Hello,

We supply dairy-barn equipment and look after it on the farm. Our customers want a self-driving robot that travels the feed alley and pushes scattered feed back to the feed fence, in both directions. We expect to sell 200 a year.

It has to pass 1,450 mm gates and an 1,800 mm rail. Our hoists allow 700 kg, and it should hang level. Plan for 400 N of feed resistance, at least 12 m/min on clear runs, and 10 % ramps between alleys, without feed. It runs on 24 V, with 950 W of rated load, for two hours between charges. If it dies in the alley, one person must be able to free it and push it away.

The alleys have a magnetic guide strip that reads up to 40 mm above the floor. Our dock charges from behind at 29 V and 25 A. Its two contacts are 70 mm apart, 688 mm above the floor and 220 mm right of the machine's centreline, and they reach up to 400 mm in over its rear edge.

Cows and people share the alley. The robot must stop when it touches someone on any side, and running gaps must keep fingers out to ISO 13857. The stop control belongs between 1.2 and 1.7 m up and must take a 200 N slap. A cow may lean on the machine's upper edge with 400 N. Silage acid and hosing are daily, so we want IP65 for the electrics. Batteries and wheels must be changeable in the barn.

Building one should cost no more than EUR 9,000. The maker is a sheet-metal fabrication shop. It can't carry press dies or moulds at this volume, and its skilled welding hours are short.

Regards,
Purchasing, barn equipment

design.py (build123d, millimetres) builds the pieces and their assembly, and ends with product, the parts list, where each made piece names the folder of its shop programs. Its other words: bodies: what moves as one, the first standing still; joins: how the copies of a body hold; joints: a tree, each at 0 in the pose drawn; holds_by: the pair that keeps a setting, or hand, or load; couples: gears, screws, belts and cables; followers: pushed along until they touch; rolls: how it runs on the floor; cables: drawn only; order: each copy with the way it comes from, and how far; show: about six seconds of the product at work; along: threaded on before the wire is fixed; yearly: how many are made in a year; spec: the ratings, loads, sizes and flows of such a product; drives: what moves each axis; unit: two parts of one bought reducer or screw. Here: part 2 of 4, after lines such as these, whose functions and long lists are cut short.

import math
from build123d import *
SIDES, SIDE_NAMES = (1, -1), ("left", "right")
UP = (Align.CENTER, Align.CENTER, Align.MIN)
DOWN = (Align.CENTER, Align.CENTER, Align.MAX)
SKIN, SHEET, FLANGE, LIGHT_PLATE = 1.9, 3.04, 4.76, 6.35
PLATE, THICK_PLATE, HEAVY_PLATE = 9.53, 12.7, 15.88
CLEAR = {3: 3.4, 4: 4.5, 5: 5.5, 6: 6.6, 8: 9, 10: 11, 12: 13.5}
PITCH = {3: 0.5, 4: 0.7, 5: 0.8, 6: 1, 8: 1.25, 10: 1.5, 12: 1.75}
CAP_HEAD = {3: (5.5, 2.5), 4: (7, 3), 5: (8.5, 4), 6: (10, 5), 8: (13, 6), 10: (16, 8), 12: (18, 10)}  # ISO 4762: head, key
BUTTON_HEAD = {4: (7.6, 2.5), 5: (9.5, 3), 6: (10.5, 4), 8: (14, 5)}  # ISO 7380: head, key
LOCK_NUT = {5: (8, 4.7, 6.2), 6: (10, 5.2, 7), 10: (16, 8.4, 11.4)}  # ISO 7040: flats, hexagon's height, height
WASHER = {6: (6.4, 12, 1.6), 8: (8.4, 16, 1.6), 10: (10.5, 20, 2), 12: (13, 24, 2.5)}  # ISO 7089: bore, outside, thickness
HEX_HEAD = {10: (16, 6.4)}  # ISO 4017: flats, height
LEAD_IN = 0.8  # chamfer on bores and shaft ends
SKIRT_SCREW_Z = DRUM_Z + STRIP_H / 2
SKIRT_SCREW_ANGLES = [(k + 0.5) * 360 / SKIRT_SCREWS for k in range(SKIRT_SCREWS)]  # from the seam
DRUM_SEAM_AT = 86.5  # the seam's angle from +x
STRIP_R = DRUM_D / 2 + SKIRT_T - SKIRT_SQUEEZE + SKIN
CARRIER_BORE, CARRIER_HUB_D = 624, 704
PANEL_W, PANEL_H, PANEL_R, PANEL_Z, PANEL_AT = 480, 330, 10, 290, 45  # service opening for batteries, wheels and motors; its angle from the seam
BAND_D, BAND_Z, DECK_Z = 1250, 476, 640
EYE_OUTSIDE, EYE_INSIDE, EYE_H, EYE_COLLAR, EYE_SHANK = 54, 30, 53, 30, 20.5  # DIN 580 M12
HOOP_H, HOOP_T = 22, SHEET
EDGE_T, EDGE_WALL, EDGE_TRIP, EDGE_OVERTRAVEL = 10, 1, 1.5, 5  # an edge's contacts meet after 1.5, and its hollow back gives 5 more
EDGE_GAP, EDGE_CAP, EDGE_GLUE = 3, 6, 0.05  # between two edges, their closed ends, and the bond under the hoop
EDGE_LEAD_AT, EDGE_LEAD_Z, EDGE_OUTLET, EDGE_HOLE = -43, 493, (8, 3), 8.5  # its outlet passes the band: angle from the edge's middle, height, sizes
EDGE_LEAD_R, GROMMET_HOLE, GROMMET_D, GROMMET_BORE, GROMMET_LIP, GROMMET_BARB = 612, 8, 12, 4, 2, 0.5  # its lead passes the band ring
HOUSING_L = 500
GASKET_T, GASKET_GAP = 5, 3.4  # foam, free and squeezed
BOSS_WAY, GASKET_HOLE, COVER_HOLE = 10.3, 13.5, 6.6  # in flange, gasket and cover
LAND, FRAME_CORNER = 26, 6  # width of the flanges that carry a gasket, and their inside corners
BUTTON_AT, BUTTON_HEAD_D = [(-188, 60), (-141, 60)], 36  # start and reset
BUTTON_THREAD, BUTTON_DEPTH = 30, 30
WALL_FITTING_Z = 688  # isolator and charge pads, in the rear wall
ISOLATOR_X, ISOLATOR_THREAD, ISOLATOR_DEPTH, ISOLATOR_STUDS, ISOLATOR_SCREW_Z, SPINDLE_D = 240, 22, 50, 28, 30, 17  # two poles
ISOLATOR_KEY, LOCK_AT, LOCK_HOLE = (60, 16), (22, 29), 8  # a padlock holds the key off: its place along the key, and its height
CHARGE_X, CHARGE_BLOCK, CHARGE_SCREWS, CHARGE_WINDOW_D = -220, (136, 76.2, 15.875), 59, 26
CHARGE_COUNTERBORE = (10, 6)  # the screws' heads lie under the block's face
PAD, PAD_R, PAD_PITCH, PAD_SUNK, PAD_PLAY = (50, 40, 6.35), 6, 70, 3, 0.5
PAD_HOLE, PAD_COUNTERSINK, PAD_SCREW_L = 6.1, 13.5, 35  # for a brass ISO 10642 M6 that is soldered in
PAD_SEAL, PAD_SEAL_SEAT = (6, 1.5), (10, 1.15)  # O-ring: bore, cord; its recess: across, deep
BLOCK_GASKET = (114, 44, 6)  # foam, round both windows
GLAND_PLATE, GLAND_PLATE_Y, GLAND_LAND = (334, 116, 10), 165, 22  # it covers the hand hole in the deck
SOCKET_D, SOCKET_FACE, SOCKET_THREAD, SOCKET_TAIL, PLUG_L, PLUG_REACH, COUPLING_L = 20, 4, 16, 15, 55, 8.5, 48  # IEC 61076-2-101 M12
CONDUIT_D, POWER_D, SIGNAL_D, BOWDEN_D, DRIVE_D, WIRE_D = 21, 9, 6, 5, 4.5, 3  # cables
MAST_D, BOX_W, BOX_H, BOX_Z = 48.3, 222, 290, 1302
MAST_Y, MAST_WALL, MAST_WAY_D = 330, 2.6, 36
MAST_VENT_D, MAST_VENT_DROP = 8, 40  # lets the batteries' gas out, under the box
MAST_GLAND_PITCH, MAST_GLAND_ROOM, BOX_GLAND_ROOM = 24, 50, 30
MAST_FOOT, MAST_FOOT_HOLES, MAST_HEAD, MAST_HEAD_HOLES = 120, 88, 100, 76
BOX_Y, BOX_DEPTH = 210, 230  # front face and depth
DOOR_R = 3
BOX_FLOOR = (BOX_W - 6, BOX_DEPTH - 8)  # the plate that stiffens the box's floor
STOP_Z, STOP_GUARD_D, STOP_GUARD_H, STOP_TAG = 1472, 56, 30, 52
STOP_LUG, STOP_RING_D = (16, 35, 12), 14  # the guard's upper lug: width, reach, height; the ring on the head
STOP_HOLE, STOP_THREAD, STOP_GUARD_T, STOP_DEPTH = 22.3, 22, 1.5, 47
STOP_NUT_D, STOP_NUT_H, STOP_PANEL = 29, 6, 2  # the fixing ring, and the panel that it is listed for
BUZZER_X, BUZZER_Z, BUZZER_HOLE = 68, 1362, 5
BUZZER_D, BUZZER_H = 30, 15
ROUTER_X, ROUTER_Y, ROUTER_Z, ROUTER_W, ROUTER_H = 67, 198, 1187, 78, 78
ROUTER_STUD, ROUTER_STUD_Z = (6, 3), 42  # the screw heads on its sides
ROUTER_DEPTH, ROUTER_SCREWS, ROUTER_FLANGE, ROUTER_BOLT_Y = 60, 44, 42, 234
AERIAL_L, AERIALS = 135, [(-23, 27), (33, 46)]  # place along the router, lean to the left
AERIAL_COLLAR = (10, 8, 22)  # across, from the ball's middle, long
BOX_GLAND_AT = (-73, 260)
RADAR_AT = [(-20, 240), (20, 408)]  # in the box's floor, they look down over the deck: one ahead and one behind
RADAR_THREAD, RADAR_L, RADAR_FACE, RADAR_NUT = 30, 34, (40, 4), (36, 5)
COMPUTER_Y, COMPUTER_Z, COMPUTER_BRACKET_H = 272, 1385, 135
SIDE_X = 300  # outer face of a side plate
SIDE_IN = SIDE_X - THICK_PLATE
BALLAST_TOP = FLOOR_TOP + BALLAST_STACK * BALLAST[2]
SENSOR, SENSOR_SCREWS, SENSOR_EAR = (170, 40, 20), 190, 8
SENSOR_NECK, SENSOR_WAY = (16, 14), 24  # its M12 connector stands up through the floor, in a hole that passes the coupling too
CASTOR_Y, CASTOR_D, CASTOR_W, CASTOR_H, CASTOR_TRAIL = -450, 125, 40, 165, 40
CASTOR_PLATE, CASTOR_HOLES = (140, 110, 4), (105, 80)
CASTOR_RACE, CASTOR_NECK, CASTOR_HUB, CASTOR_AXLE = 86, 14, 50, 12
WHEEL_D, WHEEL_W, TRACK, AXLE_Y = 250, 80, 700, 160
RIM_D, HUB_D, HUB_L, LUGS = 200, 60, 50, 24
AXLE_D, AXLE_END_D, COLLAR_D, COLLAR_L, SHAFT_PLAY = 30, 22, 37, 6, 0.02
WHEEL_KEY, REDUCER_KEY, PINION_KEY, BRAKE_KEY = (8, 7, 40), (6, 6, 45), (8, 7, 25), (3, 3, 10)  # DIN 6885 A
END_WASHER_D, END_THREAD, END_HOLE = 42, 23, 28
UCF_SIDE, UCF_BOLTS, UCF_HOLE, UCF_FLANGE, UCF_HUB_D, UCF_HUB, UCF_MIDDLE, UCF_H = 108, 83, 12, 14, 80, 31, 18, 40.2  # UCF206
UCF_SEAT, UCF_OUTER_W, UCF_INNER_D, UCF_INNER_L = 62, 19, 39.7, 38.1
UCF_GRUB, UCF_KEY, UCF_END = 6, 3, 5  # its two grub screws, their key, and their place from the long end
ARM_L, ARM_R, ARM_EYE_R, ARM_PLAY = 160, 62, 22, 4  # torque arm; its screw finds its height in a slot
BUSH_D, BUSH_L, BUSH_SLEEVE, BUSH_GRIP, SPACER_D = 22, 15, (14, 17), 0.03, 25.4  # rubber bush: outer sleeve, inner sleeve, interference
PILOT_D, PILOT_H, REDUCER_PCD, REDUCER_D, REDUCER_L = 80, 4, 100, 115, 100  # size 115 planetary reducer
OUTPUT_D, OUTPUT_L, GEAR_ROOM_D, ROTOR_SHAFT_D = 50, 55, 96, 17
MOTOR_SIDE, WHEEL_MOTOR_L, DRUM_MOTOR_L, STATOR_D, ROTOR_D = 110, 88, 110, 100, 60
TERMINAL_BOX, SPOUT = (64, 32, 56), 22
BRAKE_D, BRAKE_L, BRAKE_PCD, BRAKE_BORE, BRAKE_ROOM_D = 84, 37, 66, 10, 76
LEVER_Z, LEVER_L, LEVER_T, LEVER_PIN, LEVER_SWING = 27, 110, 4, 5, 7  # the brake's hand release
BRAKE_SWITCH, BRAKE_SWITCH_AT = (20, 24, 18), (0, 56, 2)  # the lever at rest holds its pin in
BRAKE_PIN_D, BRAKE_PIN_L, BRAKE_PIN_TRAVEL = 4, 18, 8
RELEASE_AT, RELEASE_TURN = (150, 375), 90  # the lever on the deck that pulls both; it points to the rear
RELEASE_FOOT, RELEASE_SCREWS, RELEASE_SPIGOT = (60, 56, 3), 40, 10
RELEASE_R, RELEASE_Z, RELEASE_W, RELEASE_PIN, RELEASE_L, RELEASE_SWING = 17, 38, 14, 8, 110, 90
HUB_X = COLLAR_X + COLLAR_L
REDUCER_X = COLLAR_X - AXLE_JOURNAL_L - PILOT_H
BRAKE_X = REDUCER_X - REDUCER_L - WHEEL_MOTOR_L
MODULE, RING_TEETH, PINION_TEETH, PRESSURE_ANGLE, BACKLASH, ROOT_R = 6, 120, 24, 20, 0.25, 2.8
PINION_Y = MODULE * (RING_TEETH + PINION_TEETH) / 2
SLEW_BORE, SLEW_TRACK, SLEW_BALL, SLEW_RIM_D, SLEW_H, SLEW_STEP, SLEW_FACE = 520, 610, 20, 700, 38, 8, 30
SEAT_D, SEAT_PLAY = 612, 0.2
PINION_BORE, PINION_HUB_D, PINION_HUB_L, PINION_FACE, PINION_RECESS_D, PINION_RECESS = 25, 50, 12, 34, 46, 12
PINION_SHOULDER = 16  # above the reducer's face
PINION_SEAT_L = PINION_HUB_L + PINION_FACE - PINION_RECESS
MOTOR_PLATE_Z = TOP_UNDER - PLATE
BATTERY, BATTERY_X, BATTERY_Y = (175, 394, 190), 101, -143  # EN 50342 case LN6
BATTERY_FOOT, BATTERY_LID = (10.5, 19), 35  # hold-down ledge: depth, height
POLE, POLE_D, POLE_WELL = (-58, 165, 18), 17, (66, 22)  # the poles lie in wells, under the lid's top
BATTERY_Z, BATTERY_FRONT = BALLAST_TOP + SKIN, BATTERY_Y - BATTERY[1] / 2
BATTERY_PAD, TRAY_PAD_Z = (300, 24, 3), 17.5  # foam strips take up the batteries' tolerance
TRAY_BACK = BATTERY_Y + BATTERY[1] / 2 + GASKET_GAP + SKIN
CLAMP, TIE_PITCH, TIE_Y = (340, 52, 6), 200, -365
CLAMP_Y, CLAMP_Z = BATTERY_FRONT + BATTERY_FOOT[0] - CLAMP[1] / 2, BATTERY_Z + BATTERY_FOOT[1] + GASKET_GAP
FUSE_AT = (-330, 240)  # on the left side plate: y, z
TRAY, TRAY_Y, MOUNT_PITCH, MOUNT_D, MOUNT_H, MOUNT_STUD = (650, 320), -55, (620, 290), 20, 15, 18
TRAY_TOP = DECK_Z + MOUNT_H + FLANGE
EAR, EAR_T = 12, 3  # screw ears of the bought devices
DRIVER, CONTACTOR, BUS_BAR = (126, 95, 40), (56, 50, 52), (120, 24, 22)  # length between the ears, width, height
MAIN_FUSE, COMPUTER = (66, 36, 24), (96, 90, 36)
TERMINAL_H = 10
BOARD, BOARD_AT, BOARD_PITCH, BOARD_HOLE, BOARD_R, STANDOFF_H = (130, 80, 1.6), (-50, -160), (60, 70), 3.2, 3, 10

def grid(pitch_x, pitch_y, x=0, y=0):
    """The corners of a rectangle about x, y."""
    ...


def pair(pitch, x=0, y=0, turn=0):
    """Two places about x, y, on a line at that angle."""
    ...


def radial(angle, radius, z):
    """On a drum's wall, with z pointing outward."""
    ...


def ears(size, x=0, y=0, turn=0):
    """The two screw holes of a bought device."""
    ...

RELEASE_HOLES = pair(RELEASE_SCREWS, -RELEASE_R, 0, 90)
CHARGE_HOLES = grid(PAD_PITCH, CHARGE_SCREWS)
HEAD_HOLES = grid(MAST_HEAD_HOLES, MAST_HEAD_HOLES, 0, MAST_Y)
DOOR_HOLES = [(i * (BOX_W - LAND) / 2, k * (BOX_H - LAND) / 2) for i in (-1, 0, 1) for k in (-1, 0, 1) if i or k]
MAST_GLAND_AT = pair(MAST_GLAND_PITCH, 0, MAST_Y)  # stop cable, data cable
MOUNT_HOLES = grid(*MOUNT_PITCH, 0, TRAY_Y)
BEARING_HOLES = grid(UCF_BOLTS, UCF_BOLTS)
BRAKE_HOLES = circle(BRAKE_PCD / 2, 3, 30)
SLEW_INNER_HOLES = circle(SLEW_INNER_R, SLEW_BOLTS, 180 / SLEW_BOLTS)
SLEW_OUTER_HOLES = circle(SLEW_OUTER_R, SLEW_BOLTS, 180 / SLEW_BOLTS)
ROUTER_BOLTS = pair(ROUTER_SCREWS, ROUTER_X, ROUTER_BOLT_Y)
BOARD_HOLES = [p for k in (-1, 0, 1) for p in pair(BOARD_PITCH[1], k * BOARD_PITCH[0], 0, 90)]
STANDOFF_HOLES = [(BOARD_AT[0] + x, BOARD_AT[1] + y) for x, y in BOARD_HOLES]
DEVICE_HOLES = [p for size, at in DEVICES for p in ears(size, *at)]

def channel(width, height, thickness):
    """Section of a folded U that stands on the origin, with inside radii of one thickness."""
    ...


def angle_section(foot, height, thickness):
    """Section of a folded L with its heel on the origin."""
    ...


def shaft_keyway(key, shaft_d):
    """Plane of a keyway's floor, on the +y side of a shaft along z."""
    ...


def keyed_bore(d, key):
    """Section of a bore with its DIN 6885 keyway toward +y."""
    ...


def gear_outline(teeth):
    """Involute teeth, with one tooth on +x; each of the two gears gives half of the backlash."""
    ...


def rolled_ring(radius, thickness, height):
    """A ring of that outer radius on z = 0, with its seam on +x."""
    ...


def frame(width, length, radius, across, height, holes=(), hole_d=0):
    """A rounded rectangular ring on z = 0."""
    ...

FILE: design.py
def make_charge_block():
    with BuildPart() as block:
        Box(*CHARGE_BLOCK, align=UP)
        with BuildSketch(Plane.XY.offset(CHARGE_BLOCK[2])), Locations(*pair(PAD_PITCH)):
            RectangleRounded(PAD[0] + PAD_PLAY, PAD[1] + PAD_PLAY, PAD_R)
        extrude(amount=-PAD_SUNK, mode=Mode.SUBTRACT)
        chamfer([edge for mouth in block.faces().sort_by(Axis.Z)[-1].inner_wires() for edge in mouth.edges()], LEAD_IN)
        with Locations((0, 0, CHARGE_BLOCK[2] - PAD_SUNK)), Locations(*pair(PAD_PITCH)):
            CounterBoreHole(CLEAR[6] / 2, PAD_SEAL_SEAT[0] / 2, PAD_SEAL_SEAT[1])
        with Locations((0, 0, CHARGE_BLOCK[2])), Locations(*CHARGE_HOLES):
            CounterBoreHole(CLEAR[5] / 2, CHARGE_COUNTERBORE[0] / 2, CHARGE_COUNTERBORE[1])
    return block.part


def make_block_gasket():
    with BuildPart() as gasket:
        with BuildSketch():
            RectangleRounded(*BLOCK_GASKET)
        extrude(amount=GASKET_T)
        with Locations(*pair(PAD_PITCH)):
            Hole(CHARGE_WINDOW_D / 2)
    return gasket.part


def make_charge_pad():
    with BuildPart() as pad:
        with BuildSketch():
            RectangleRounded(*PAD[:2], PAD_R)
        extrude(amount=PAD[2])
        with Locations((0, 0, PAD[2])):
            CounterSinkHole(PAD_HOLE / 2, PAD_COUNTERSINK / 2, counter_sink_angle=90)
    return pad.part


def make_electrical_tray():
    with BuildPart() as tray:
        with BuildSketch(), Locations((0, TRAY_Y)):
            RectangleRounded(*TRAY, 10)
        extrude(amount=FLANGE)
        for places, d in ((MOUNT_HOLES, CLEAR[6]), (DEVICE_HOLES, 4), (STANDOFF_HOLES, 3)):
            with Locations(*places):
                Hole(d / 2)
    return tray.part


def make_controller_board():
    with BuildPart() as board:
        with BuildSketch():
            RectangleRounded(*BOARD[:2], BOARD_R)
        extrude(amount=BOARD[2])
        with Locations(*BOARD_HOLES):
            Hole(BOARD_HOLE / 2)
    return board.part


# ---------------------------------------------------------------- mast and control box
MAST_L = BOX_Z - FLANGE - DECK_Z - PLATE
BOX_BACK = BOX_Y + BOX_DEPTH
BOX_FACE_HOLES = [(0, STOP_Z, STOP_HOLE), (BUZZER_X, BUZZER_Z, BUZZER_HOLE)]
BOX_SCREW_HOLES = [(*p, CLEAR[6]) for p in HEAD_HOLES] + [(*p, CLEAR[5]) for p in ROUTER_BOLTS]
BOX_FLOOR_HOLES = [(*p, 12.3) for p in (*MAST_GLAND_AT, BOX_GLAND_AT)] + [(*p, RADAR_THREAD + 0.3) for p in RADAR_AT] + BOX_SCREW_HOLES
BOX_FLOOR_TOP = BOX_Z + SKIN + FLANGE
BRACKET_W, BRACKET_FOOT = COMPUTER[0] + 2 * EAR + 8, MAST_Y + MAST_HEAD / 2 - COMPUTER_Y + FLANGE
HANGER_W, HANGER_H = ROUTER_W - 10, BOX_Z - ROUTER_Z - 10
HANGER_HEEL = ROUTER_Y + ROUTER_DEPTH + FLANGE


def make_mast():
    with BuildPart() as mast:
        add(rolled_ring(MAST_D / 2, MAST_WALL, MAST_L))
        with Locations(radial(90, 0, MAST_L - MAST_VENT_DROP)):
            Cylinder(MAST_VENT_D / 2, MAST_D, align=UP, mode=Mode.SUBTRACT)
    return mast.part


def mast_plate(side, thickness, pitch, screw):
    with BuildPart() as plate:
        with BuildSketch():
            RectangleRounded(side, side, 10)
        extrude(amount=thickness)
        Hole(MAST_D / 2 - MAST_WALL)
        with GridLocations(pitch, pitch, 2, 2):
            Hole(CLEAR[screw] / 2)
    return plate.part


def make_mast_foot():
    return mast_plate(MAST_FOOT, PLATE, MAST_FOOT_HOLES, 10)


def make_mast_head():
    return mast_plate(MAST_HEAD, FLANGE, MAST_HEAD_HOLES, 6)


def make_box_shell():
    """Floor, face and roof in one U: the face lies on z = 0, and -y is the roof."""
    with BuildPart() as shell:
        with BuildSketch(Plane.YZ):
            add(channel(BOX_H, BOX_DEPTH, SKIN))
        extrude(amount=BOX_W / 2 - SKIN, both=True)
        for x, z, d in BOX_FACE_HOLES:
            with Locations((x, BOX_Z + BOX_H / 2 - z)):
                Hole(d / 2)
        for x, y, d in BOX_FLOOR_HOLES:
            with Locations((x, BOX_H / 2, y - BOX_Y)):
                Cylinder(d / 2, 3 * SKIN, rotation=(90, 0, 0), mode=Mode.SUBTRACT)
    return shell.part


def make_box_side():
    with BuildPart() as side:
        with BuildSketch() as outline:
            Rectangle(BOX_DEPTH, BOX_H, align=(Align.MIN, Align.CENTER))
            fillet(outline.vertices().group_by(Axis.X)[0], 2 * SKIN)
        extrude(amount=SKIN)
    return side.part


def make_box_floor_plate():
    with BuildPart() as plate:
        with BuildSketch(), Locations((0, BOX_BACK - 2 - BOX_FLOOR[1] / 2)):
            RectangleRounded(*BOX_FLOOR, FRAME_CORNER)
        extrude(amount=FLANGE)
        for x, y, d in [(0, MAST_Y, MAST_GLAND_ROOM), (*BOX_GLAND_AT, BOX_GLAND_ROOM), *[(*p, RADAR_THREAD + 1) for p in RADAR_AT], *BOX_SCREW_HOLES]:
            with Locations((x, y)):
                Hole(d / 2)
    return plate.part


def make_box_frame():
    return frame(BOX_W, BOX_H, 1, LAND, FLANGE, DOOR_HOLES, BOSS_WAY)


def make_box_gasket():
    return frame(BOX_W, BOX_H, DOOR_R, LAND, GASKET_T, DOOR_HOLES, GASKET_HOLE)


def make_box_door():
    with BuildPart() as door:
        with BuildSketch():
            RectangleRounded(BOX_W, BOX_H, DOOR_R)
        extrude(amount=SHEET)
        with Locations(*DOOR_HOLES):
            Hole(COVER_HOLE / 2)
    return door.part


def make_computer_bracket():
    with BuildPart() as bracket:
        with BuildSketch(Plane.YZ):
            add(angle_section(BRACKET_FOOT, COMPUTER_BRACKET_H, FLANGE))
        extrude(amount=BRACKET_W / 2, both=True)
        with Locations((0, MAST_Y - COMPUTER_Y + FLANGE)):
            Hole(MAST_GLAND_ROOM / 2)
            with GridLocations(MAST_HEAD_HOLES, MAST_HEAD_HOLES, 2, 2):
                Hole(CLEAR[6] / 2)
        with Locations(Plane.XZ), Locations(*ears(COMPUTER, 0, COMPUTER_Z - BOX_FLOOR_TOP)):
            Hole(4 / 2)
    return bracket.part


def make_router_hanger():
    """The flange that is bolted under the box lies on z = 0."""
    with BuildPart() as hanger:
        with BuildSketch(Plane.YZ):
            add(angle_section(ROUTER_FLANGE, HANGER_H, FLANGE))
        extrude(amount=HANGER_W / 2, both=True)
        with Locations(*pair(ROUTER_SCREWS, 0, HANGER_HEEL - ROUTER_BOLT_Y)):
            Hole(CLEAR[5] / 2)
        with Locations(Plane.XZ), Locations(*pair(ROUTER_SCREWS, 0, BOX_Z - ROUTER_Z - ROUTER_H / 2)):
            Hole(CLEAR[4] / 2)
    return hanger.part


# ---------------------------------------------------------------- bought: drives
def reducer_case(holes):
    """The mounting face is z = 0; the motor lies at -z."""
    with BuildPart() as case:
        Cylinder(REDUCER_D / 2, REDUCER_L - 12, align=DOWN)
        Cylinder((PILOT_D - 0.04) / 2, PILOT_H, align=UP)
        chamfer(case.edges().group_by(Axis.Z)[-1], LEAD_IN)
        with BuildSketch(Plane.XY.offset(-REDUCER_L)):
            RectangleRounded(MOTOR_SIDE, MOTOR_SIDE, 12)
        extrude(amount=12)
        Hole(ROTOR_SHAFT_D / 2 + 0.5)
        with Locations((0, 0, -OUTPUT_L)):
            Cylinder(OUTPUT_D / 2 + 0.05, REDUCER_L, align=UP, mode=Mode.SUBTRACT)
            Cylinder(GEAR_ROOM_D / 2, REDUCER_L - OUTPUT_L - 12, align=DOWN, mode=Mode.SUBTRACT)
        with Locations(*holes):
            Cylinder(8 / 2, 20, align=DOWN, mode=Mode.SUBTRACT)
    return case.part


def planet_carrier():
    """The output hub with its carrier and planets; one stage of two is drawn, without teeth"""
    height = REDUCER_L - OUTPUT_L - 12.2
    with BuildPart() as carrier:
        with Locations((0, 0, PILOT_H)):
            Cylinder(OUTPUT_D / 2, OUTPUT_L + PILOT_H + 1, align=DOWN)
        with Locations((0, 0, -OUTPUT_L - 0.1)):
            Cylinder(GEAR_ROOM_D / 2 - 4, 8, align=DOWN)
            with PolarLocations((GEAR_ROOM_D + ROTOR_SHAFT_D) / 4, 3):
                Cylinder((GEAR_ROOM_D - ROTOR_SHAFT_D) / 4 - 0.2, height, align=DOWN)
    return carrier.part


def make_wheel_reducer_output():
    with BuildPart() as output:
        add(planet_carrier())
        with BuildSketch(Plane.XY.offset(PILOT_H)):
            add(keyed_bore(AXLE_END_D, REDUCER_KEY))
        extrude(amount=-OUTPUT_L, mode=Mode.SUBTRACT)
    return output.part


def make_drum_reducer_output():
    end = PINION_SHOULDER + PINION_SEAT_L - 0.5
    with BuildPart() as output:
        add(planet_carrier())
        Cylinder(35 / 2, PINION_SHOULDER, align=UP)
        Cylinder((PINION_BORE - SHAFT_PLAY) / 2, end, align=UP)
        chamfer(output.edges().group_by(Axis.Z)[-1], LEAD_IN)
        with BuildSketch(shaft_keyway(PINION_KEY, PINION_BORE)), Locations((PINION_SHOULDER + PINION_SEAT_L / 2, 0)):
            SlotOverall(PINION_KEY[2], PINION_KEY[0])
        extrude(amount=PINION_KEY[1], mode=Mode.SUBTRACT)
        with Locations((0, 0, end)):
            Cylinder(10 / 2, END_THREAD, align=DOWN, mode=Mode.SUBTRACT)
    return output.part


def motor_housing(length, brake):
    """The flange is z = 0; the terminal box and its conduit spout stand on +y."""
    with BuildPart() as housing:
        with BuildSketch():
            RectangleRounded(MOTOR_SIDE, MOTOR_SIDE, 12)
        extrude(amount=-10)
        with BuildSketch() as section:
            Rectangle(MOTOR_SIDE, MOTOR_SIDE)
            chamfer(section.vertices(), 20)
        extrude(amount=-length)
        with Locations((0, (MOTOR_SIDE + TERMINAL_BOX[1]) / 2, -length / 2)):
            Box(*TERMINAL_BOX)
        with Locations(Plane((0, MOTOR_SIDE / 2 + TERMINAL_BOX[1], -length / 2), z_dir=(0, 1, 0))):
            Cylinder(CONDUIT_D / 2 + 5, SPOUT, align=UP)
        with Locations((0, 0, -8)):  # room for stator and rotor
            Cylinder(STATOR_D / 2, length - 34, align=DOWN, mode=Mode.SUBTRACT)
        with Locations((0, 0, 6 - length)):  # room for the encoder
            Cylinder(50 / 2, 14, align=UP, mode=Mode.SUBTRACT)
        Cylinder(ROTOR_SHAFT_D / 2 + 0.05, 8, align=DOWN, mode=Mode.SUBTRACT)
        Cylinder(BRAKE_BORE / 2 + 0.05, length if brake else length - 6, align=DOWN, mode=Mode.SUBTRACT)
        if brake:
            with Locations((0, 0, -length)), Locations(*BRAKE_HOLES):
                Cylinder(4 / 2, 12, align=UP, mode=Mode.SUBTRACT)
    return housing.part


def motor_stator(length):
    with BuildPart() as stator:
        with BuildSketch(Plane.XY.offset(-12)):
            Circle(STATOR_D / 2)
            Circle(ROTOR_D / 2 + 0.5, mode=Mode.SUBTRACT)
            with PolarLocations(ROTOR_D / 2 + 7, 12):
                SlotOverall(14, 3, mode=Mode.SUBTRACT)
        extrude(amount=42 - length)
    return stator.part


def motor_rotor(length, brake):
    """Its front end is the reducer's sun; its tail passes the encoder and carries the brake's hub."""
    with BuildPart() as rotor:
        with Locations((0, 0, -8.1)):
            Cylinder(ROTOR_SHAFT_D / 2 + 3, length - 34.2, align=DOWN)
            Cylinder(ROTOR_SHAFT_D / 2, 42, align=UP)
        with Locations((0, 0, -12)):
            Cylinder(ROTOR_D / 2, length - 42, align=DOWN)
        Cylinder(BRAKE_BORE / 2, length + 20 if brake else length - 7, align=DOWN)
        if brake:
            with BuildSketch(shaft_keyway(BRAKE_KEY, BRAKE_BORE)), Locations((-length - 12, 0)):
                SlotOverall(BRAKE_KEY[2], BRAKE_KEY[0])
            extrude(amount=BRAKE_KEY[1], mode=Mode.SUBTRACT)
    return rotor.part


def make_encoder():
    return rolled_ring(50 / 2, 25 - BRAKE_BORE / 2 - 0.3, 12)


def make_brake_body():
    """Closed all round; its flange is sealed to the motor."""
    with BuildPart() as body:
        Cylinder(BRAKE_D / 2, BRAKE_L, align=UP)
        chamfer(body.edges().group_by(Axis.Z)[-1], LEAD_IN)
        with Locations(BRAKE_SWITCH_AT), Locations((0, -BRAKE_SWITCH[1])):  # the switch's seat
            Box(*BRAKE_SWITCH, align=UP)
        with Locations((0, 0, 5)):  # room for the disc and the armature
            Cylinder(BRAKE_ROOM_D / 2, 9.65, align=UP, mode=Mode.SUBTRACT)
        with Locations(*BRAKE_HOLES):
            Cylinder(7 / 2, 16, align=UP)
            Hole(4.3 / 2)
        Cylinder(19 / 2, 23, align=UP, mode=Mode.SUBTRACT)
        with Locations(*[radial(a, BRAKE_D / 2 - 7, LEVER_Z) for a in (0, 180)]):  # the lever's pins turn here
            Cylinder(LEVER_PIN / 2 + 0.05, 8, align=UP, mode=Mode.SUBTRACT)
    return body.part


def make_brake_lever():
    """A stirrup that pivots on the x axis, and draws the armature back."""
    inside = BRAKE_D / 2 + 2
    with BuildPart() as lever:
        with BuildSketch():
            Circle(inside + 8)
            with Locations((0, LEVER_L / 2)):
                SlotCenterToCenter(LEVER_L, 14, rotation=90)
            Circle(inside, mode=Mode.SUBTRACT)
            with Locations((0, -6)):
                Rectangle(2 * BRAKE_D, BRAKE_D, align=(Align.CENTER, Align.MAX), mode=Mode.SUBTRACT)
            with Locations((0, LEVER_L)):
                Circle(BOWDEN_D / 2 + 0.3, mode=Mode.SUBTRACT)
        extrude(amount=LEVER_T / 2, both=True)
        with Locations(*[radial(a, BRAKE_D / 2 - 6, 0) for a in (0, 180)]):
            Cylinder(LEVER_PIN / 2, 14, align=UP)
    return lever.part


def make_brake_switch():
    """Its contacts open as soon as the brake's lever leaves its rest."""
    with BuildPart() as switch:
        Box(*BRAKE_SWITCH, align=UP)
        fillet(switch.edges().filter_by(Axis.Z).group_by(Axis.Y)[-1], 3)
        with Locations((0, 0, BRAKE_SWITCH[2])):
            Hole(BRAKE_PIN_D / 2 + 0.05, BRAKE_SWITCH[2] - 4)
    return switch.part


def make_brake_switch_pin():
    """Its tip is z = 0."""
    with BuildPart() as pin:
        with Locations((0, 0, -BRAKE_PIN_D / 2)):
            Sphere(BRAKE_PIN_D / 2)
            Cylinder(BRAKE_PIN_D / 2, BRAKE_PIN_L - BRAKE_PIN_D / 2, align=DOWN)
    return pin.part


def make_release_base():
    """The cable leaves downward, along z."""
    thick = RELEASE_FOOT[2]
    with BuildPart() as base:
        with BuildSketch(), Locations((-RELEASE_R, 0)):
            RectangleRounded(*RELEASE_FOOT[:2], 6)
        extrude(amount=thick)
        with BuildSketch(Plane.XZ), Locations((-RELEASE_R, RELEASE_Z)):
            Circle(RELEASE_R + 2)
            Rectangle(2 * RELEASE_R + 4, RELEASE_Z, align=(Align.CENTER, Align.MAX))
        extrude(amount=RELEASE_W / 2 + thick, both=True)
        with Locations((0, 0, thick)):
            Box(RELEASE_L, RELEASE_W, RELEASE_L, align=UP, mode=Mode.SUBTRACT)
        with Locations((-RELEASE_R, 0, RELEASE_Z)):
            Cylinder(RELEASE_PIN / 2, RELEASE_W, rotation=(90, 0, 0))
        Cylinder(RELEASE_SPIGOT / 2, 12, align=DOWN)  # the sheath seats here
        Hole(BOWDEN_D / 2 + 0.3)
        with Locations(*RELEASE_HOLES):
            Hole(CLEAR[6] / 2)
    return base.part


def make_release_handle():
    """It pivots on the y axis, and winds the wire onto its hub; its return spring isn't drawn"""
    with BuildPart() as handle:
        with BuildSketch(Plane.XZ):
            Circle(RELEASE_R - 1)
            with Locations((RELEASE_L / 2, 0)):
                SlotOverall(RELEASE_L, 14)
            Circle(RELEASE_PIN / 2 + 0.05, mode=Mode.SUBTRACT)
        extrude(amount=RELEASE_W / 2 - 0.2, both=True)
    return handle.part


def make_arm_bush():
    """Two steel sleeves with rubber bonded between, as one solid"""
    with BuildPart() as bush:
        Cylinder(BUSH_D / 2, BUSH_L)
        with Locations((0, 0, BUSH_L / 2), (0, 0, -BUSH_L / 2)):
            Cylinder(BUSH_D / 2 - 1.5, 3, mode=Mode.SUBTRACT)
        Cylinder(BUSH_SLEEVE[0] / 2, BUSH_SLEEVE[1])
        Hole(10.2 / 2)
    return bush.part


def make_brake_armature():  # drawn released; its stroke of 0.2 has no joint
    with BuildPart() as armature:
        with Locations((0, 0, 10.5)):
            Cylinder(BRAKE_ROOM_D / 2 - 0.5, 4, align=UP)
        Hole(19 / 2)
        with Locations(*BRAKE_HOLES):
            Hole(7.4 / 2)
    return armature.part


def make_brake_disc():
    with BuildPart() as disc:
        with Locations((0, 0, 5.1)):
            Cylinder(57 / 2, 5.3, align=UP)
            Cylinder(18 / 2, 14, align=UP)
        with BuildSketch():
            add(keyed_bore(BRAKE_BORE, BRAKE_KEY))
        extrude(amount=BRAKE_L, mode=Mode.SUBTRACT)
    return disc.part

def make_bearing_housing():
    with BuildPart() as housing:
        with BuildSketch():
            RectangleRounded(UCF_SIDE, UCF_SIDE, (UCF_SIDE - UCF_BOLTS) / 2)
        extrude(amount=UCF_FLANGE)
        fillet(housing.edges().group_by(Axis.Z)[-1], 1.5)
        with Locations((0, 0, UCF_FLANGE)):
            Cone(UCF_HUB_D / 2 - 0.5, 0.46 * UCF_HUB_D, UCF_HUB - UCF_FLANGE, align=UP)
        with Locations(radial(-90, 0, (UCF_FLANGE + UCF_HUB) / 2 + 1)):  # the grease nipple
            Cylinder(3.5, UCF_HUB_D / 2 + 4, align=UP)
            Cylinder(2.2, UCF_HUB_D / 2 + 8, align=UP)
        with Locations((0, 0, UCF_MIDDLE)):  # the insert swivels in this seat
            Sphere(UCF_SEAT / 2 + 0.05, mode=Mode.SUBTRACT)
        Box(UCF_SEAT + 0.1, UCF_OUTER_W + 0.6, UCF_MIDDLE, align=UP, mode=Mode.SUBTRACT)  # the insert goes in here, turned on edge
        Cylinder(0.42 * UCF_SIDE, 0.7 * UCF_FLANGE, mode=Mode.SUBTRACT)  # the back is hollow
        with Locations(*BEARING_HOLES):
            Hole(UCF_HOLE / 2)
    return housing.part


def make_bearing_outer_ring():
    with BuildPart() as ring:
        Sphere(UCF_SEAT / 2)
        Cylinder(UCF_SEAT, UCF_OUTER_W, mode=Mode.INTERSECT)
        Cylinder(UCF_INNER_D / 2 + 0.05, UCF_OUTER_W, mode=Mode.SUBTRACT)
        with Locations((0, 0, -UCF_OUTER_W / 2), (0, 0, UCF_OUTER_W / 2)):  # the seals lie a little deep
            Cylinder(0.2 * UCF_INNER_D + 0.3 * UCF_SEAT, 2.4, mode=Mode.SUBTRACT)
    return Pos(0, 0, UCF_MIDDLE) * ring.part


def make_bearing_inner_ring():
    with BuildPart() as ring:
        Cylinder(UCF_INNER_D / 2, UCF_INNER_L, align=UP)
        chamfer(ring.edges().filter_by(GeomType.CIRCLE), 0.6)
        Hole(AXLE_D / 2)
        for turn in (-100, 20):  # the grub screws, just under the surface
            side = radial(turn, UCF_INNER_D / 2, UCF_INNER_L - UCF_END)
            with Locations(side):
                Cylinder(UCF_GRUB / 2, 1.6, mode=Mode.SUBTRACT)
            with BuildSketch(Plane(side)):
                RegularPolygon(UCF_KEY / 2, 6, major_radius=False)
            extrude(amount=-3, mode=Mode.SUBTRACT)
    return Pos(0, 0, UCF_H - UCF_INNER_L) * ring.part


def make_wheel_centre():
    """The hub's inner face is z = 0."""
    near, far = TRACK / 2 - WHEEL_W / 2 - HUB_X, TRACK / 2 + WHEEL_W / 2 - HUB_X
    with BuildPart() as centre:
        with BuildSketch(Plane.XZ):
            Polygon((0, 0), (HUB_D / 2, 0), (HUB_D / 2, 12), (RIM_D / 2 - 7, 12), (RIM_D / 2 - 5, near), (RIM_D / 2, near), (RIM_D / 2, far), (RIM_D / 2 - 5, far),
                    (RIM_D / 2 - 7, 22), (HUB_D / 2, 22), (HUB_D / 2, HUB_L), (0, HUB_L), align=None)
        revolve(axis=Axis.Z)
        with PolarLocations((HUB_D + RIM_D) / 4 - 3, 6):
            Hole(32 / 2)
        with BuildSketch():
            add(keyed_bore(AXLE_D, WHEEL_KEY))
        extrude(amount=HUB_L, mode=Mode.SUBTRACT)
    return centre.part


def make_tyre():
    with BuildPart() as tyre:
        Cylinder(WHEEL_D / 2, WHEEL_W)
        chamfer(tyre.edges().filter_by(GeomType.CIRCLE), 5)
        Hole(RIM_D / 2)
        for s in SIDES:  # staggered tread
            with Locations((0, 0, s * (WHEEL_W / 4 + 3))), PolarLocations(WHEEL_D / 2, LUGS, s * 90 / LUGS):
                Box(14, 8, WHEEL_W / 2, mode=Mode.SUBTRACT)
    return tyre.part


def make_slewing_inner_ring():
    with BuildPart() as ring:
        with BuildSketch(Plane.XZ):
            with Locations((SLEW_BORE / 2, 0)):
                Rectangle((SLEW_TRACK - SLEW_BORE) / 2 - 0.5, SLEW_H, align=Align.MIN)
            with Locations((SLEW_TRACK / 2, (SLEW_H + SLEW_STEP) / 2)):  # the row of balls is drawn as one ring
                Circle(SLEW_BALL / 2)
        revolve(axis=Axis.Z)
        chamfer(ring.edges().filter_by(GeomType.CIRCLE).filter_by(lambda e: abs(e.radius - SLEW_BORE / 2) < 0.01), LEAD_IN)
        with Locations(*SLEW_INNER_HOLES):
            Hole(CLEAR[12] / 2)
    return ring.part


def make_slewing_outer_ring():
    with BuildPart() as ring:
        with BuildSketch(Plane.XY.offset(SLEW_STEP)):
            add(gear_outline(RING_TEETH), rotation=180 / RING_TEETH)
        extrude(amount=SLEW_FACE)
        with Locations((0, 0, SLEW_STEP)):
            Cylinder(SLEW_RIM_D / 2, SLEW_H, align=UP)
            Cylinder(CARRIER_BORE / 2 - SEAT_PLAY, SLEW_H + 3, align=UP)  # centres the carrier
        chamfer(ring.edges().group_by(Axis.Z)[-1], LEAD_IN)
        Hole(SLEW_TRACK / 2 + 0.5)
        with Locations((0, 0, (SLEW_H + SLEW_STEP) / 2)):
            Torus(SLEW_TRACK / 2, SLEW_BALL / 2 + 0.05, mode=Mode.SUBTRACT)
        with Locations((0, 0, SLEW_STEP + SLEW_H)), Locations(*SLEW_OUTER_HOLES):
            Cylinder(12 / 2, 25, align=DOWN, mode=Mode.SUBTRACT)
    return ring.part


def make_castor_plate():
    thick = CASTOR_PLATE[2]
    with BuildPart() as plate:
        with BuildSketch():
            RectangleRounded(*CASTOR_PLATE[:2], 10)
        extrude(amount=-thick)
        with GridLocations(*CASTOR_HOLES, 2, 2):
            Hole(CLEAR[10] / 2)
        Cylinder(CASTOR_RACE / 2 - 3, thick + CASTOR_NECK / 2 - 0.1, align=DOWN)  # upper race
        Cylinder(7, 2 * thick + CASTOR_NECK + 1, align=DOWN)  # king pin
        with Locations((0, 0, -2 * thick - CASTOR_NECK - 0.1)):
            Cylinder(11, 4, align=DOWN)
    return plate.part


def make_castor_fork():
    thick = CASTOR_PLATE[2]
    crown, axle = -thick - CASTOR_NECK, CASTOR_D / 2 - CASTOR_H
    with BuildPart() as fork:
        with BuildSketch(Plane.XZ), Locations((0, crown)):
            add(channel(CASTOR_HUB + 2 * thick, CASTOR_H, thick), rotation=180)
        extrude(amount=CASTOR_D, both=True)
        with BuildSketch(Plane.YZ):
            Polygon((-CASTOR_RACE / 2, crown), (-CASTOR_RACE / 2, crown - 14), (CASTOR_TRAIL - 12, axle - 15), (CASTOR_TRAIL + 16, axle - 15), (CASTOR_TRAIL + 16, axle), (CASTOR_RACE / 2, crown), align=None)
        extrude(amount=CASTOR_D, both=True, mode=Mode.INTERSECT)
        with Locations((0, 0, crown)):  # lower race
            Cylinder(CASTOR_RACE / 2 - 0.5, CASTOR_NECK / 2, align=UP)
            Cylinder(7.1, 2 * CASTOR_NECK, mode=Mode.SUBTRACT)
        with Locations(Plane.YZ), Locations((CASTOR_TRAIL, axle)):
            Cylinder(CASTOR_AXLE / 2, CASTOR_HUB + 2 * thick)
        for s in SIDES:  # the axle's head and nut
            with BuildSketch(Plane.YZ.offset(s * (CASTOR_HUB / 2 + thick))), Locations((CASTOR_TRAIL, axle)):
                RegularPolygon(9, 6, major_radius=False)
            extrude(amount=s * 8)
    return fork.part


def make_castor_wheel():
    with BuildPart() as wheel:
        Cylinder(CASTOR_D / 2, CASTOR_W)
        fillet(wheel.edges().filter_by(GeomType.CIRCLE), 6)
        with Locations((0, 0, CASTOR_W / 2), (0, 0, -CASTOR_W / 2)):
            Cylinder(CASTOR_D / 2 - 18, 20, mode=Mode.SUBTRACT)
        Cylinder(18, CASTOR_HUB - 0.4)
        Hole(CASTOR_AXLE / 2 + 0.05)
    return wheel.part


# ---------------------------------------------------------------- bought: electrics and fittings
def make_battery():  # the lid overhangs both ends as a grip
    width, length, height = BATTERY
    with BuildPart() as battery:
        for z, long, high in ((0, length, BATTERY_FOOT[1]), (0, length - 2 * BATTERY_FOOT[0], height), (height - BATTERY_LID, length, BATTERY_LID)):
            with BuildSketch(Plane.XY.offset(z)):
                RectangleRounded(width, long, 6)
            extrude(amount=high)
        fillet(battery.edges().group_by(Axis.Z)[0], 3)
        with Locations(*[(POLE[0], s * POLE[1], height - POLE_WELL[1]) for s in SIDES]):
            Box(POLE_WELL[0], POLE_WELL[0], POLE_WELL[1], align=UP, mode=Mode.SUBTRACT)
            Cylinder(POLE_D / 2, POLE[2], align=UP)
    return battery.part


def device(size, terminals, terminal=(10, 10)):
    """A cased device with a screw ear at each end and terminals on its top."""
    length, width, height = size
    with BuildPart() as case:
        Box(length, width, height, align=UP)
        fillet(case.edges().filter_by(Axis.Z), 3)
        with BuildSketch():
            RectangleRounded(length + 2 * EAR, width - 6, 3)
        extrude(amount=EAR_T)
        with Locations(*ears(size)):
            Hole(CLEAR[4] / 2)
        for x, y in terminals:
            with Locations((x, y, height)):
                Box(*terminal, TERMINAL_H, align=UP)
    return case.part


# Terminals of the bought devices
DRIVER_PLUG_X, DRIVER_PLUG = 52, (14, 80)
DRIVER_TERMINALS = {"plus": (-52, -32), "minus": (-52, -16), "torque off": (-52, 0), "bus in": (-52, 16), "bus out": (-52, 32), "motor": (52, 0), "encoder": (52, -26), "brake": (52, 26)}
CONTACTOR_TERMINALS = {"in": (15, 0), "out": (-15, 0), "coil": (0, -16), "mirror": (0, 16)}
DIODE_TERMINALS = {"pad": (-20, 8), "battery": (20, 8), "state": (0, -14)}
BUS_TERMINALS = [(x, 0) for x in range(-48, 49, 24)]
SAFETY_ROWS = {-30: ("supply", "status", "reset", "bus", "feedback"), -10: ("wheels off", "drum off", "right brake", "left brake", "second"),
               10: ("right speed", "left speed", "right release", "left release", "first"), 30: ("right edge", "front edge", "left edge", "rear edge", "stop")}
SAFETY_TERMINALS = {name: (x, y) for y, names in SAFETY_ROWS.items() for x, name in zip(range(-48, 49, 24), names)}
ISOLATOR_TERMINALS = dict(zip(("main out", "charge out", "main in", "charge in"), grid(ISOLATOR_STUDS, ISOLATOR_STUDS)))
CONVERTER_TERMINALS = {"plus": (-24, 20), "minus": (0, 20), "board": (24, 20), "relay": (24, -20)}
FUSE_TERMINALS = {"in": (17, 0), "out": (-17, 0)}
GYRO_TERMINALS = {"in": (-14, 10), "out": (14, 10)}
COMPUTER_TERMINALS = {"mast": (0, 30), "router": (-32, 30), "buzzer": (32, 30), "front radar": (-32, -30), "rear radar": (32, -30)}


def make_motor_driver():
    with BuildPart() as driver:
        add(device(DRIVER, []))
        with Locations((0, 0, DRIVER[2])), GridLocations(0, 9, 1, 9):  # cooling fins
            Box(2 * DRIVER_PLUG_X - 30, 5, 10, align=DOWN, mode=Mode.SUBTRACT)
    return driver.part


def make_driver_plug():
    with BuildPart() as plug:
        Box(*DRIVER_PLUG, TERMINAL_H, align=UP)
        chamfer(plug.edges().filter_by(Axis.Z).sort_by(Axis.X)[-1], 3)  # its key
        with Locations((DRIVER_PLUG[0] / 2, 0, TERMINAL_H / 2)), GridLocations(0, 7.62, 1, 9):
            Cylinder(2, 3, rotation=(0, 90, 0), mode=Mode.SUBTRACT)
    return plug.part


def make_contactor():
    length, width, height = CONTACTOR
    with BuildPart() as contactor:
        add(device((length, width, 10), []))
        Cylinder(width / 2 - 0.5, height, align=UP)
        fillet(contactor.edges().group_by(Axis.Z)[-1], 2)
        with Locations((0, 0, height)), Locations(*CONTACTOR_TERMINALS.values()):
            Cylinder(5, TERMINAL_H, align=UP)
    return contactor.part


def make_floor_sensor():  # z points to the floor
    with BuildPart() as sensor:
        Box(*SENSOR, align=UP)
        chamfer(sensor.edges().filter_by(Axis.X).group_by(Axis.Z)[-1], 4)
        with BuildSketch():
            RectangleRounded(SENSOR_SCREWS + 20, SENSOR[1] - 10, 5)
        extrude(amount=SENSOR_EAR)
        with Locations(*pair(SENSOR_SCREWS)):
            Hole(CLEAR[6] / 2)
        Cylinder(SENSOR_NECK[0] / 2, SENSOR_NECK[1], align=DOWN)
        Cylinder(12 / 2, SENSOR_NECK[1] + PLUG_REACH, align=DOWN)  # IEC 61076-2-101 M12
        chamfer(sensor.edges().group_by(Axis.Z)[0], 0.5)
    return sensor.part


def make_sensor_coupling():  # the socket end of a sensor's cordset; its nut's face is z = 0
    with BuildPart() as coupling:
        Cylinder(SOCKET_D / 2, 14, align=UP)
        Cylinder(SOCKET_D / 2 - 0.5, COUPLING_L, align=UP)
        chamfer(coupling.edges().group_by(Axis.Z)[-1], 1.5)
        Cylinder(12 / 2, PLUG_REACH + 0.5, align=UP, mode=Mode.SUBTRACT)
    return coupling.part


def make_switching_edge():
    """A quarter about +x, as it lies on the band: the contact chamber in front and the hollow back behind it."""
    sweep = 90 - math.degrees(2 * EDGE_GAP / BAND_D)
    hollow = sweep - math.degrees(4 * EDGE_CAP / BAND_D)
    chambers = ((EDGE_WALL, EDGE_T - 3 * EDGE_WALL - EDGE_TRIP), (EDGE_T - EDGE_WALL - EDGE_TRIP, EDGE_TRIP))
    with BuildPart() as edge:
        with BuildSketch(Plane.XZ.rotated((0, 0, -sweep / 2))), Locations((BAND_D / 2, 0)):
            Rectangle(EDGE_T, HOOP_H, align=Align.MIN)
        revolve(axis=Axis.Z, revolution_arc=sweep)
        with BuildSketch(Plane.XZ.rotated((0, 0, -hollow / 2))):
            for depth, across in chambers:
                with Locations((BAND_D / 2 + depth, EDGE_WALL)):
                    Rectangle(across, HOOP_H - 2 * EDGE_WALL, align=Align.MIN)
        revolve(axis=Axis.Z, revolution_arc=hollow, mode=Mode.SUBTRACT)
        with Locations(radial(EDGE_LEAD_AT, BAND_D / 2 - EDGE_OUTLET[1], EDGE_LEAD_Z - BAND_Z)):
            Cylinder(EDGE_OUTLET[0] / 2, EDGE_OUTLET[1] + EDGE_WALL / 2, align=UP)
    return edge.part


def make_grommet():  # its flange bears on z = 0 from below, and its barb springs out over the ring
    with BuildPart() as grommet:
        Cylinder(GROMMET_D / 2, GROMMET_LIP, align=DOWN)
        fillet(grommet.edges().group_by(Axis.Z)[0], GROMMET_LIP / 2)
        Cylinder(GROMMET_HOLE / 2, FLANGE, align=UP)
        with Locations((0, 0, FLANGE)):
            Cone(GROMMET_HOLE / 2 + GROMMET_BARB, GROMMET_HOLE / 2 - GROMMET_BARB, GROMMET_LIP, align=UP)
        Hole(GROMMET_BORE / 2)
    return grommet.part


def make_radar():  # its flange seats on z = 0, and it looks toward -z
    with BuildPart() as radar:
        Cylinder(RADAR_FACE[0] / 2, RADAR_FACE[1], align=DOWN)
        fillet(radar.edges().group_by(Axis.Z)[0], 3)
        Cylinder(RADAR_THREAD / 2, RADAR_L, align=UP)
        chamfer(radar.edges().group_by(Axis.Z)[-1], LEAD_IN)
    return radar.part


def make_socket():  # seats on z = 0, and the plug comes from +z; its contacts aren't drawn
    with BuildPart() as socket:
        Cylinder(SOCKET_D / 2, SOCKET_FACE, align=UP)
        chamfer(socket.edges().group_by(Axis.Z)[-1], 0.4)
        Cylinder(SOCKET_THREAD / 2, SOCKET_TAIL, align=DOWN)
        with Locations((0, 0, SOCKET_FACE)):
            Cylinder(12 / 2, PLUG_REACH + 0.5, align=DOWN, mode=Mode.SUBTRACT)
    return socket.part


def make_cable_plug():  # its threaded end is z = 0
    with BuildPart() as plug:
        Cylinder(12 / 2, PLUG_REACH, align=UP)
        with Locations((0, 0, PLUG_REACH)):
            Cylinder(SOCKET_D / 2, 5.5, align=UP)
            Cylinder(SOCKET_D / 2 - 0.5, PLUG_L - PLUG_REACH, align=UP)
        chamfer(plug.edges().group_by(Axis.Z)[-1], 1.5)
        Cylinder(8.7 / 2, PLUG_REACH, align=UP, mode=Mode.SUBTRACT)
    return plug.part


def make_isolator():  # seats behind the wall on z = 0
    with BuildPart() as isolator:
        with BuildSketch():
            RectangleRounded(60, 60, 10)
        extrude(amount=TERMINAL_H - ISOLATOR_DEPTH)
        Cylinder(ISOLATOR_THREAD / 2, 16, align=UP)
        with Locations(*ISOLATOR_TERMINALS.values()):
            Cylinder(5, ISOLATOR_DEPTH, align=DOWN)
        with Locations((0, 0, 16)):
            Cylinder(SPINDLE_D / 2 + 0.05, 24, align=DOWN, mode=Mode.SUBTRACT)
        with Locations((0, 0, -8)):
            Cylinder(SPINDLE_D + 0.1, 4.2, mode=Mode.SUBTRACT)
    return isolator.part


def make_isolator_spindle():
    with BuildPart() as spindle:
        with Locations((0, 0, 16)):
            Cylinder(SPINDLE_D / 2, 24, align=DOWN)
            Box(10, 10, 8, align=DOWN, mode=Mode.SUBTRACT)
            Cylinder(4 / 2, 20, align=DOWN, mode=Mode.SUBTRACT)
        with Locations((0, 0, -8)):
            Cylinder(SPINDLE_D, 4)
    return spindle.part


def make_isolator_key():
    with BuildPart() as key:
        with Locations((0, 0, 8)):
            Box(10, 10, 14, align=UP)
        with BuildSketch(Plane.XY.offset(20)):
            SlotOverall(*ISOLATOR_KEY)
        extrude(amount=18)
        fillet(key.edges().group_by(Axis.Z)[-1], 3)
        with Locations((0, 0, 38)):
            CounterBoreHole(CLEAR[4] / 2, 8 / 2, 38 - ISOLATOR_SCREW_Z)
        with Locations((LOCK_AT[0], 0, LOCK_AT[1])):  # for the padlock
            Cylinder(LOCK_HOLE / 2, 2 * ISOLATOR_KEY[1], rotation=(90, 0, 0), mode=Mode.SUBTRACT)
    return key.part


def make_push_button():  # its plunger travels 2 and has no joint
    with BuildPart() as button:
        Cylinder(BUTTON_HEAD_D / 2, 3, align=UP)
        chamfer(button.edges().group_by(Axis.Z)[-1], 1)
        Cylinder(BUTTON_HEAD_D / 2 - 6, 4, align=UP)
        Cylinder(BUTTON_THREAD / 2, 14, align=DOWN)
        Cylinder(BUTTON_THREAD / 2 - 3, BUTTON_DEPTH, align=DOWN)
    return button.part


def make_stop_body():
    with BuildPart() as body:
        Cylinder(29.5 / 2, 11, align=UP)
        fillet(body.edges().group_by(Axis.Z)[-1], 1.2)
        Cylinder(STOP_THREAD / 2, 13, align=DOWN)
        with Locations((0, 0, 11)):  # the head's stem slides here
            Cylinder(9.15, 7, align=DOWN, mode=Mode.SUBTRACT)
    return body.part


def make_stop_head():
    with BuildPart() as head:
        with Locations((0, 0, 39)):
            Cylinder(40 / 2, 19, align=DOWN)
            fillet(head.edges().group_by(Axis.Z)[-1], 9)
            fillet(head.edges().group_by(Axis.Z)[0], 1.5)
            Cylinder(9, 30, align=DOWN)
            Torus(STOP_RING_D / 2, 0.8, mode=Mode.SUBTRACT)
    return head.part


def make_stop_nut():
    with BuildPart() as nut:
        with Locations((0, 0, -STOP_PANEL - STOP_NUT_H / 2)):
            Cylinder(STOP_NUT_D / 2, STOP_NUT_H)
            with PolarLocations(STOP_NUT_D / 2, 12):
                Cylinder(0.05 * STOP_NUT_D, STOP_NUT_H, mode=Mode.SUBTRACT)
            Cylinder(STOP_THREAD / 2, STOP_NUT_H, mode=Mode.SUBTRACT)
    return nut.part


def make_stop_contacts():  # two closed contacts
    with BuildPart() as contacts:
        with Locations((0, 0, -13)):
            Box(29.5, 29.5, 6, align=DOWN)
            with GridLocations(10, 0, 2, 1):
                Box(9.7, 38, STOP_DEPTH - 13, align=DOWN)
    return contacts.part


def make_stop_guard():
    with BuildPart() as guard:
        Cylinder(STOP_GUARD_D / 2, STOP_GUARD_H, align=UP)
        with BuildSketch():  # upper lug
            RectangleRounded(*STOP_LUG[:2], 3, align=(Align.CENTER, Align.MIN))
        extrude(amount=STOP_LUG[2])
        with Locations((0, 0, STOP_GUARD_T)):
            Cylinder(STOP_GUARD_D / 2 - 3, STOP_GUARD_H, align=UP, mode=Mode.SUBTRACT)
        fillet(guard.edges().filter_by(GeomType.CIRCLE).group_by(Axis.Z)[-1], 1)
        with BuildSketch(), Locations((0, -STOP_TAG / 2)):  # tag for a seal
            SlotOverall(STOP_TAG, 12, rotation=90)
        extrude(amount=STOP_GUARD_T)
        Hole(STOP_HOLE / 2)
    return guard.part


def make_buzzer():
    with BuildPart() as buzzer:
        Cylinder(BUZZER_D / 2, BUZZER_H, align=UP)
        Cylinder(BUZZER_HOLE / 2, 6, align=UP, mode=Mode.SUBTRACT)
    return buzzer.part


def make_router():
    """The front face is y = 0, and the underside z = 0."""
    with BuildPart() as router:
        Box(ROUTER_W, ROUTER_DEPTH, ROUTER_H, align=(Align.CENTER, Align.MIN, Align.MIN))
        fillet(router.edges().filter_by(Axis.Z), 3)
        with Locations(*[(0, 0, z) for z in (10, 20, 40)]):  # grooves in the case
            Box(ROUTER_W, 2, 2, mode=Mode.SUBTRACT)
        with Locations((0, 10, ROUTER_STUD_Z)):
            Cylinder(ROUTER_STUD[0] / 2, ROUTER_W + 2 * ROUTER_STUD[1], rotation=(0, 90, 0))
        with Locations(*[(x, 6, ROUTER_H + 2) for x, _ in AERIALS]):
            Sphere(5, mode=Mode.SUBTRACT)
        with Locations(Plane.XZ.offset(-ROUTER_DEPTH)), Locations(*pair(ROUTER_SCREWS, 0, ROUTER_H / 2)):
            Cylinder(4 / 2, 9, align=UP, mode=Mode.SUBTRACT)
    return router.part


def make_aerial():
    with BuildPart() as aerial:
        Sphere(5)
        Cone(4.5, 2.5, AERIAL_L, align=UP)
        fillet(aerial.edges().group_by(Axis.Z)[-1], 2)
        with Locations((0, 0, AERIAL_COLLAR[1])):
            Cylinder(AERIAL_COLLAR[0] / 2, AERIAL_COLLAR[2], align=UP)
    return aerial.part


def gland(thread, flats, length, cable, tail=8):
    """A sealing gland that seats on z = 0, with its thread toward -z."""
    with BuildPart() as body:
        with BuildSketch():
            RegularPolygon(flats / 2, 6, major_radius=False)
        extrude(amount=4)
        Cylinder(flats / 2 - 0.5, length, align=UP)
        fillet(body.edges().group_by(Axis.Z)[-1], 2.5)
        Cylinder(thread / 2, tail, align=DOWN)
        Hole(cable / 2 + 0.2)
    return body.part


def make_grease_nipple():  # bulkhead type
    with BuildPart() as nipple:
        with BuildSketch():
            RegularPolygon(7, 6, major_radius=False)
        extrude(amount=5)
        Cylinder(2.2, 11, align=UP)
        with Locations((0, 0, 12)):
            Sphere(3.25)
        Cylinder(10 / 2, 12, align=DOWN)
    return nipple.part


def make_rubber_mount():
    with BuildPart() as mount:
        Cylinder(MOUNT_D / 2, MOUNT_H, align=UP)
        with Locations((0, 0, MOUNT_H / 2)):
            Cylinder(6 / 2, MOUNT_H + 2 * MOUNT_STUD)
    return mount.part


def make_standoff():
    flats, undercut = 5.5, 1.5 * PITCH[3]
    with BuildPart() as standoff:
        Cylinder(0.59 * flats, STANDOFF_H, align=UP)
        chamfer(standoff.edges().filter_by(GeomType.CIRCLE), 0.08 * flats)
        with BuildSketch():
            RegularPolygon(flats / 2, 6, major_radius=False, rotation=30)
        extrude(amount=STANDOFF_H, mode=Mode.INTERSECT)
        with Locations((0, 0, STANDOFF_H)):
            Cylinder(3 / 2, 6, align=DOWN, mode=Mode.SUBTRACT)
        Cylinder(3 / 2 - 0.65 * PITCH[3], undercut, align=DOWN)
        with Locations((0, 0, -undercut)):
            Cylinder(3 / 2, 6 - undercut, align=DOWN)
        chamfer(standoff.edges().group_by(Axis.Z)[0], 0.6 * PITCH[3])
    return standoff.part


def make_lifting_eye():
    with BuildPart() as eye:
        Cylinder(12 / 2, EYE_SHANK, align=DOWN)
        Cylinder(EYE_COLLAR / 2, 4.5, align=UP)
        with Locations((0, 0, 4.5)):
            Cone(EYE_COLLAR / 2 - 0.3, 3.4, 5.5, align=UP)
        with Locations((0, 0, EYE_H - EYE_OUTSIDE / 2)):
            Torus((EYE_OUTSIDE + EYE_INSIDE) / 4, (EYE_OUTSIDE - EYE_INSIDE) / 4, rotation=(90, 0, 0))
    return eye.part


# ---------------------------------------------------------------- bought: fasteners
def shank(d, length):
    with BuildPart() as rod:
        Cylinder(d / 2, length, align=DOWN)
        chamfer(rod.edges().group_by(Axis.Z)[0], min(0.12 * d, 0.6))
    return rod.part


def cap_screw(d, length):
    head, key = CAP_HEAD[d]
    with BuildPart() as screw:
        Cylinder(head / 2, d, align=UP)
        chamfer(screw.edges().group_by(Axis.Z)[-1], d / 10)
        add(shank(d, length))
        with BuildSketch(Plane.XY.offset(d)):
            RegularPolygon(key / 2, 6, major_radius=False)
        extrude(amount=-0.55 * d, mode=Mode.SUBTRACT)
    return screw.part


def button_screw(d, length):
    head, key = BUTTON_HEAD[d]
    height = 0.55 * d
    with BuildPart() as screw:
        with BuildSketch(Plane.XZ):
            with BuildLine():
                Polyline((0.65 * key, height), (0, height), (0, 0), (head / 2, 0), (head / 2, 0.15 * height))
                RadiusArc((0.65 * key, height), (head / 2, 0.15 * height), 0.55 * head)
            make_face()
        revolve(axis=Axis.Z)
        add(shank(d, length))
        with BuildSketch(Plane.XY.offset(height)):
            RegularPolygon(key / 2, 6, major_radius=False)
        extrude(amount=-0.6 * height, mode=Mode.SUBTRACT)
    return screw.part


def hex_bolt(d, length):
    flats, height = HEX_HEAD[d]
    with BuildPart() as bolt:
        with BuildSketch():
            RegularPolygon(flats / 2, 6, major_radius=False)
        extrude(amount=height)
        add(shank(d, length))
    return bolt.part


def make_pad_screw():  # ISO 10642 M6
    with BuildPart() as screw:
        Cone(6 / 2, 13.44 / 2, 3.72, align=DOWN)
        add(shank(6, PAD_SCREW_L))
        with BuildSketch():
            RegularPolygon(4 / 2, 6, major_radius=False)
        extrude(amount=-2.6, mode=Mode.SUBTRACT)
    return screw.part


def panel_nut(d, flats, height):
    with BuildPart() as nut:
        with BuildSketch():
            RegularPolygon(flats / 2, 6, major_radius=False)
        extrude(amount=height)
        Hole(d / 2)
    return nut.part


def lock_nut(d):
    flats, hexagon, height = LOCK_NUT[d]
    with BuildPart() as nut:
        add(panel_nut(d, flats, hexagon))
        Cylinder(0.45 * flats, height, align=UP)
        Hole(d / 2)
    return nut.part


def washer(d):
    bore, outside, thickness = WASHER[d]
    return rolled_ring(outside / 2, (outside - bore) / 2, thickness)


def make_pad_seal():
    with BuildPart() as seal:
        Torus(sum(PAD_SEAL) / 2, PAD_SEAL[1] / 2)
    return seal.part


def parallel_key(key):
    with BuildPart() as bar:
        with BuildSketch():
            SlotOverall(key[2], key[0])
        extrude(amount=key[1])
    return bar.part


# ---------------------------------------------------------------- places
FLIP = Rot(0, 180, 0)  # turns z over and keeps y
BOX_FACE = Plane.XZ.offset(-BOX_Y).location  # x to the right, y upward, z out of the face
BOX_REAR = Pos(0, BOX_BACK, BOX_Z + BOX_H / 2) * Rot(-90, 0, 0)
REAR_WALL = Pos(0, HOUSING_L / 2, WALL_FITTING_Z) * Rot(-90, 0, 0)
STOP = BOX_FACE * Pos(0, STOP_Z, STOP_GUARD_T)
DRUM_SEAM = Rot(0, 0, DRUM_SEAM_AT)
DRUM_DRIVE = Pos(0, PINION_Y, MOTOR_PLATE_Z) * Rot(0, 0, 180)
DRUM_MOTOR = DRUM_DRIVE * Pos(0, 0, -REDUCER_L)
CASTOR = Pos(0, CASTOR_Y, CASTOR_H)
CHARGE_WALL = REAR_WALL * Pos(CHARGE_X, 0)
CHARGE = CHARGE_WALL * Pos(0, 0, GASKET_GAP)
PAD_SEAT = CHARGE_BLOCK[2] - PAD_SUNK
PANEL = Pos(0, 0, PANEL_Z) * Rot(0, 0, DRUM_SEAM_AT + PANEL_AT)
ISOLATOR = REAR_WALL * Pos(ISOLATOR_X, 0, -SKIN)
BATTERIES = [Pos(s * BATTERY_X, BATTERY_Y, BATTERY_Z) * Rot(0, 0, 90 - 90 * s) for s in SIDES]
FUSE = Plane((SIDE_IN, *FUSE_AT), x_dir=(0, -1, 0), z_dir=(-1, 0, 0)).location
BATTERY_PADS = [Pos(0, TRAY_BACK - SKIN, BALLAST_TOP + TRAY_PAD_Z) * Rot(90, 0, 0), Pos(0, CLAMP_Y + (CLAMP[1] - BATTERY_PAD[1] - 1) / 2, CLAMP_Z) * FLIP]
RELEASE_SEAT = Pos(*RELEASE_AT, DECK_Z) * Rot(0, 0, RELEASE_TURN)
RELEASE = RELEASE_SEAT * Pos(0, 0, SHEET)
RELEASE_PIVOT = RELEASE * Pos(-RELEASE_R, 0, RELEASE_Z)
GLAND_SEAT = Pos(0, GLAND_PLATE_Y, DECK_Z)
COMPUTER_SEAT = Pos(0, COMPUTER_Y, COMPUTER_Z) * Rot(-90, 0, 0)
SKIRT_SCREW_PLACES = [radial(DRUM_SEAM_AT + a, STRIP_R, SKIRT_SCREW_Z) for a in SKIRT_SCREW_ANGLES]


def on_axle(x):
    """Both places on the wheel axle at that distance from the middle, with z outward and y upward."""
    return [Plane((s * x, AXLE_Y, WHEEL_D / 2), x_dir=(0, s, 0), z_dir=(s, 0, 0)).location for s in SIDES]


def on_arm(x):
    """Both places on the axes of the torque arms' screws."""
    return [place * Pos(0, ARM_L) for place in on_axle(x)]


def on_tray(at):
    return Pos(*at[:2], TRAY_TOP) * Rot(0, 0, at[2])


def spots(holes, z, base=Pos(), turn=Pos()):
    return [base * Pos(x, y, z) * turn for x, y in holes]


def key_seat(key, shaft_d, at):
    return shaft_keyway(key, shaft_d).location * Pos(at, 0)


BEARINGS = [place * Rot(0, 0, 180) for inner, outer in zip(on_axle(SIDE_IN), on_axle(SIDE_X)) for place in (inner * FLIP, outer)]  # nipples upward
BRAKES = [place * FLIP for place in on_axle(BRAKE_X)]
BRAKE_SWITCHES = [place * Pos(BRAKE_SWITCH_AT) for place in BRAKES]
BRAKE_PINS = [place * Pos(*BRAKE_SWITCH_AT[:2], LEVER_Z - LEVER_T / 2) for place in BRAKES]
WHEEL_MOTORS = on_axle(REDUCER_X - REDUCER_L)
SHAFT_ENDS = [*on_axle(HUB_X + HUB_L), DRUM_DRIVE * Pos(0, 0, PINION_SHOULDER + PINION_SEAT_L)]
SIGNAL_GLANDS = spots([BOX_GLAND_AT, *MAST_GLAND_AT], BOX_Z + SKIN)
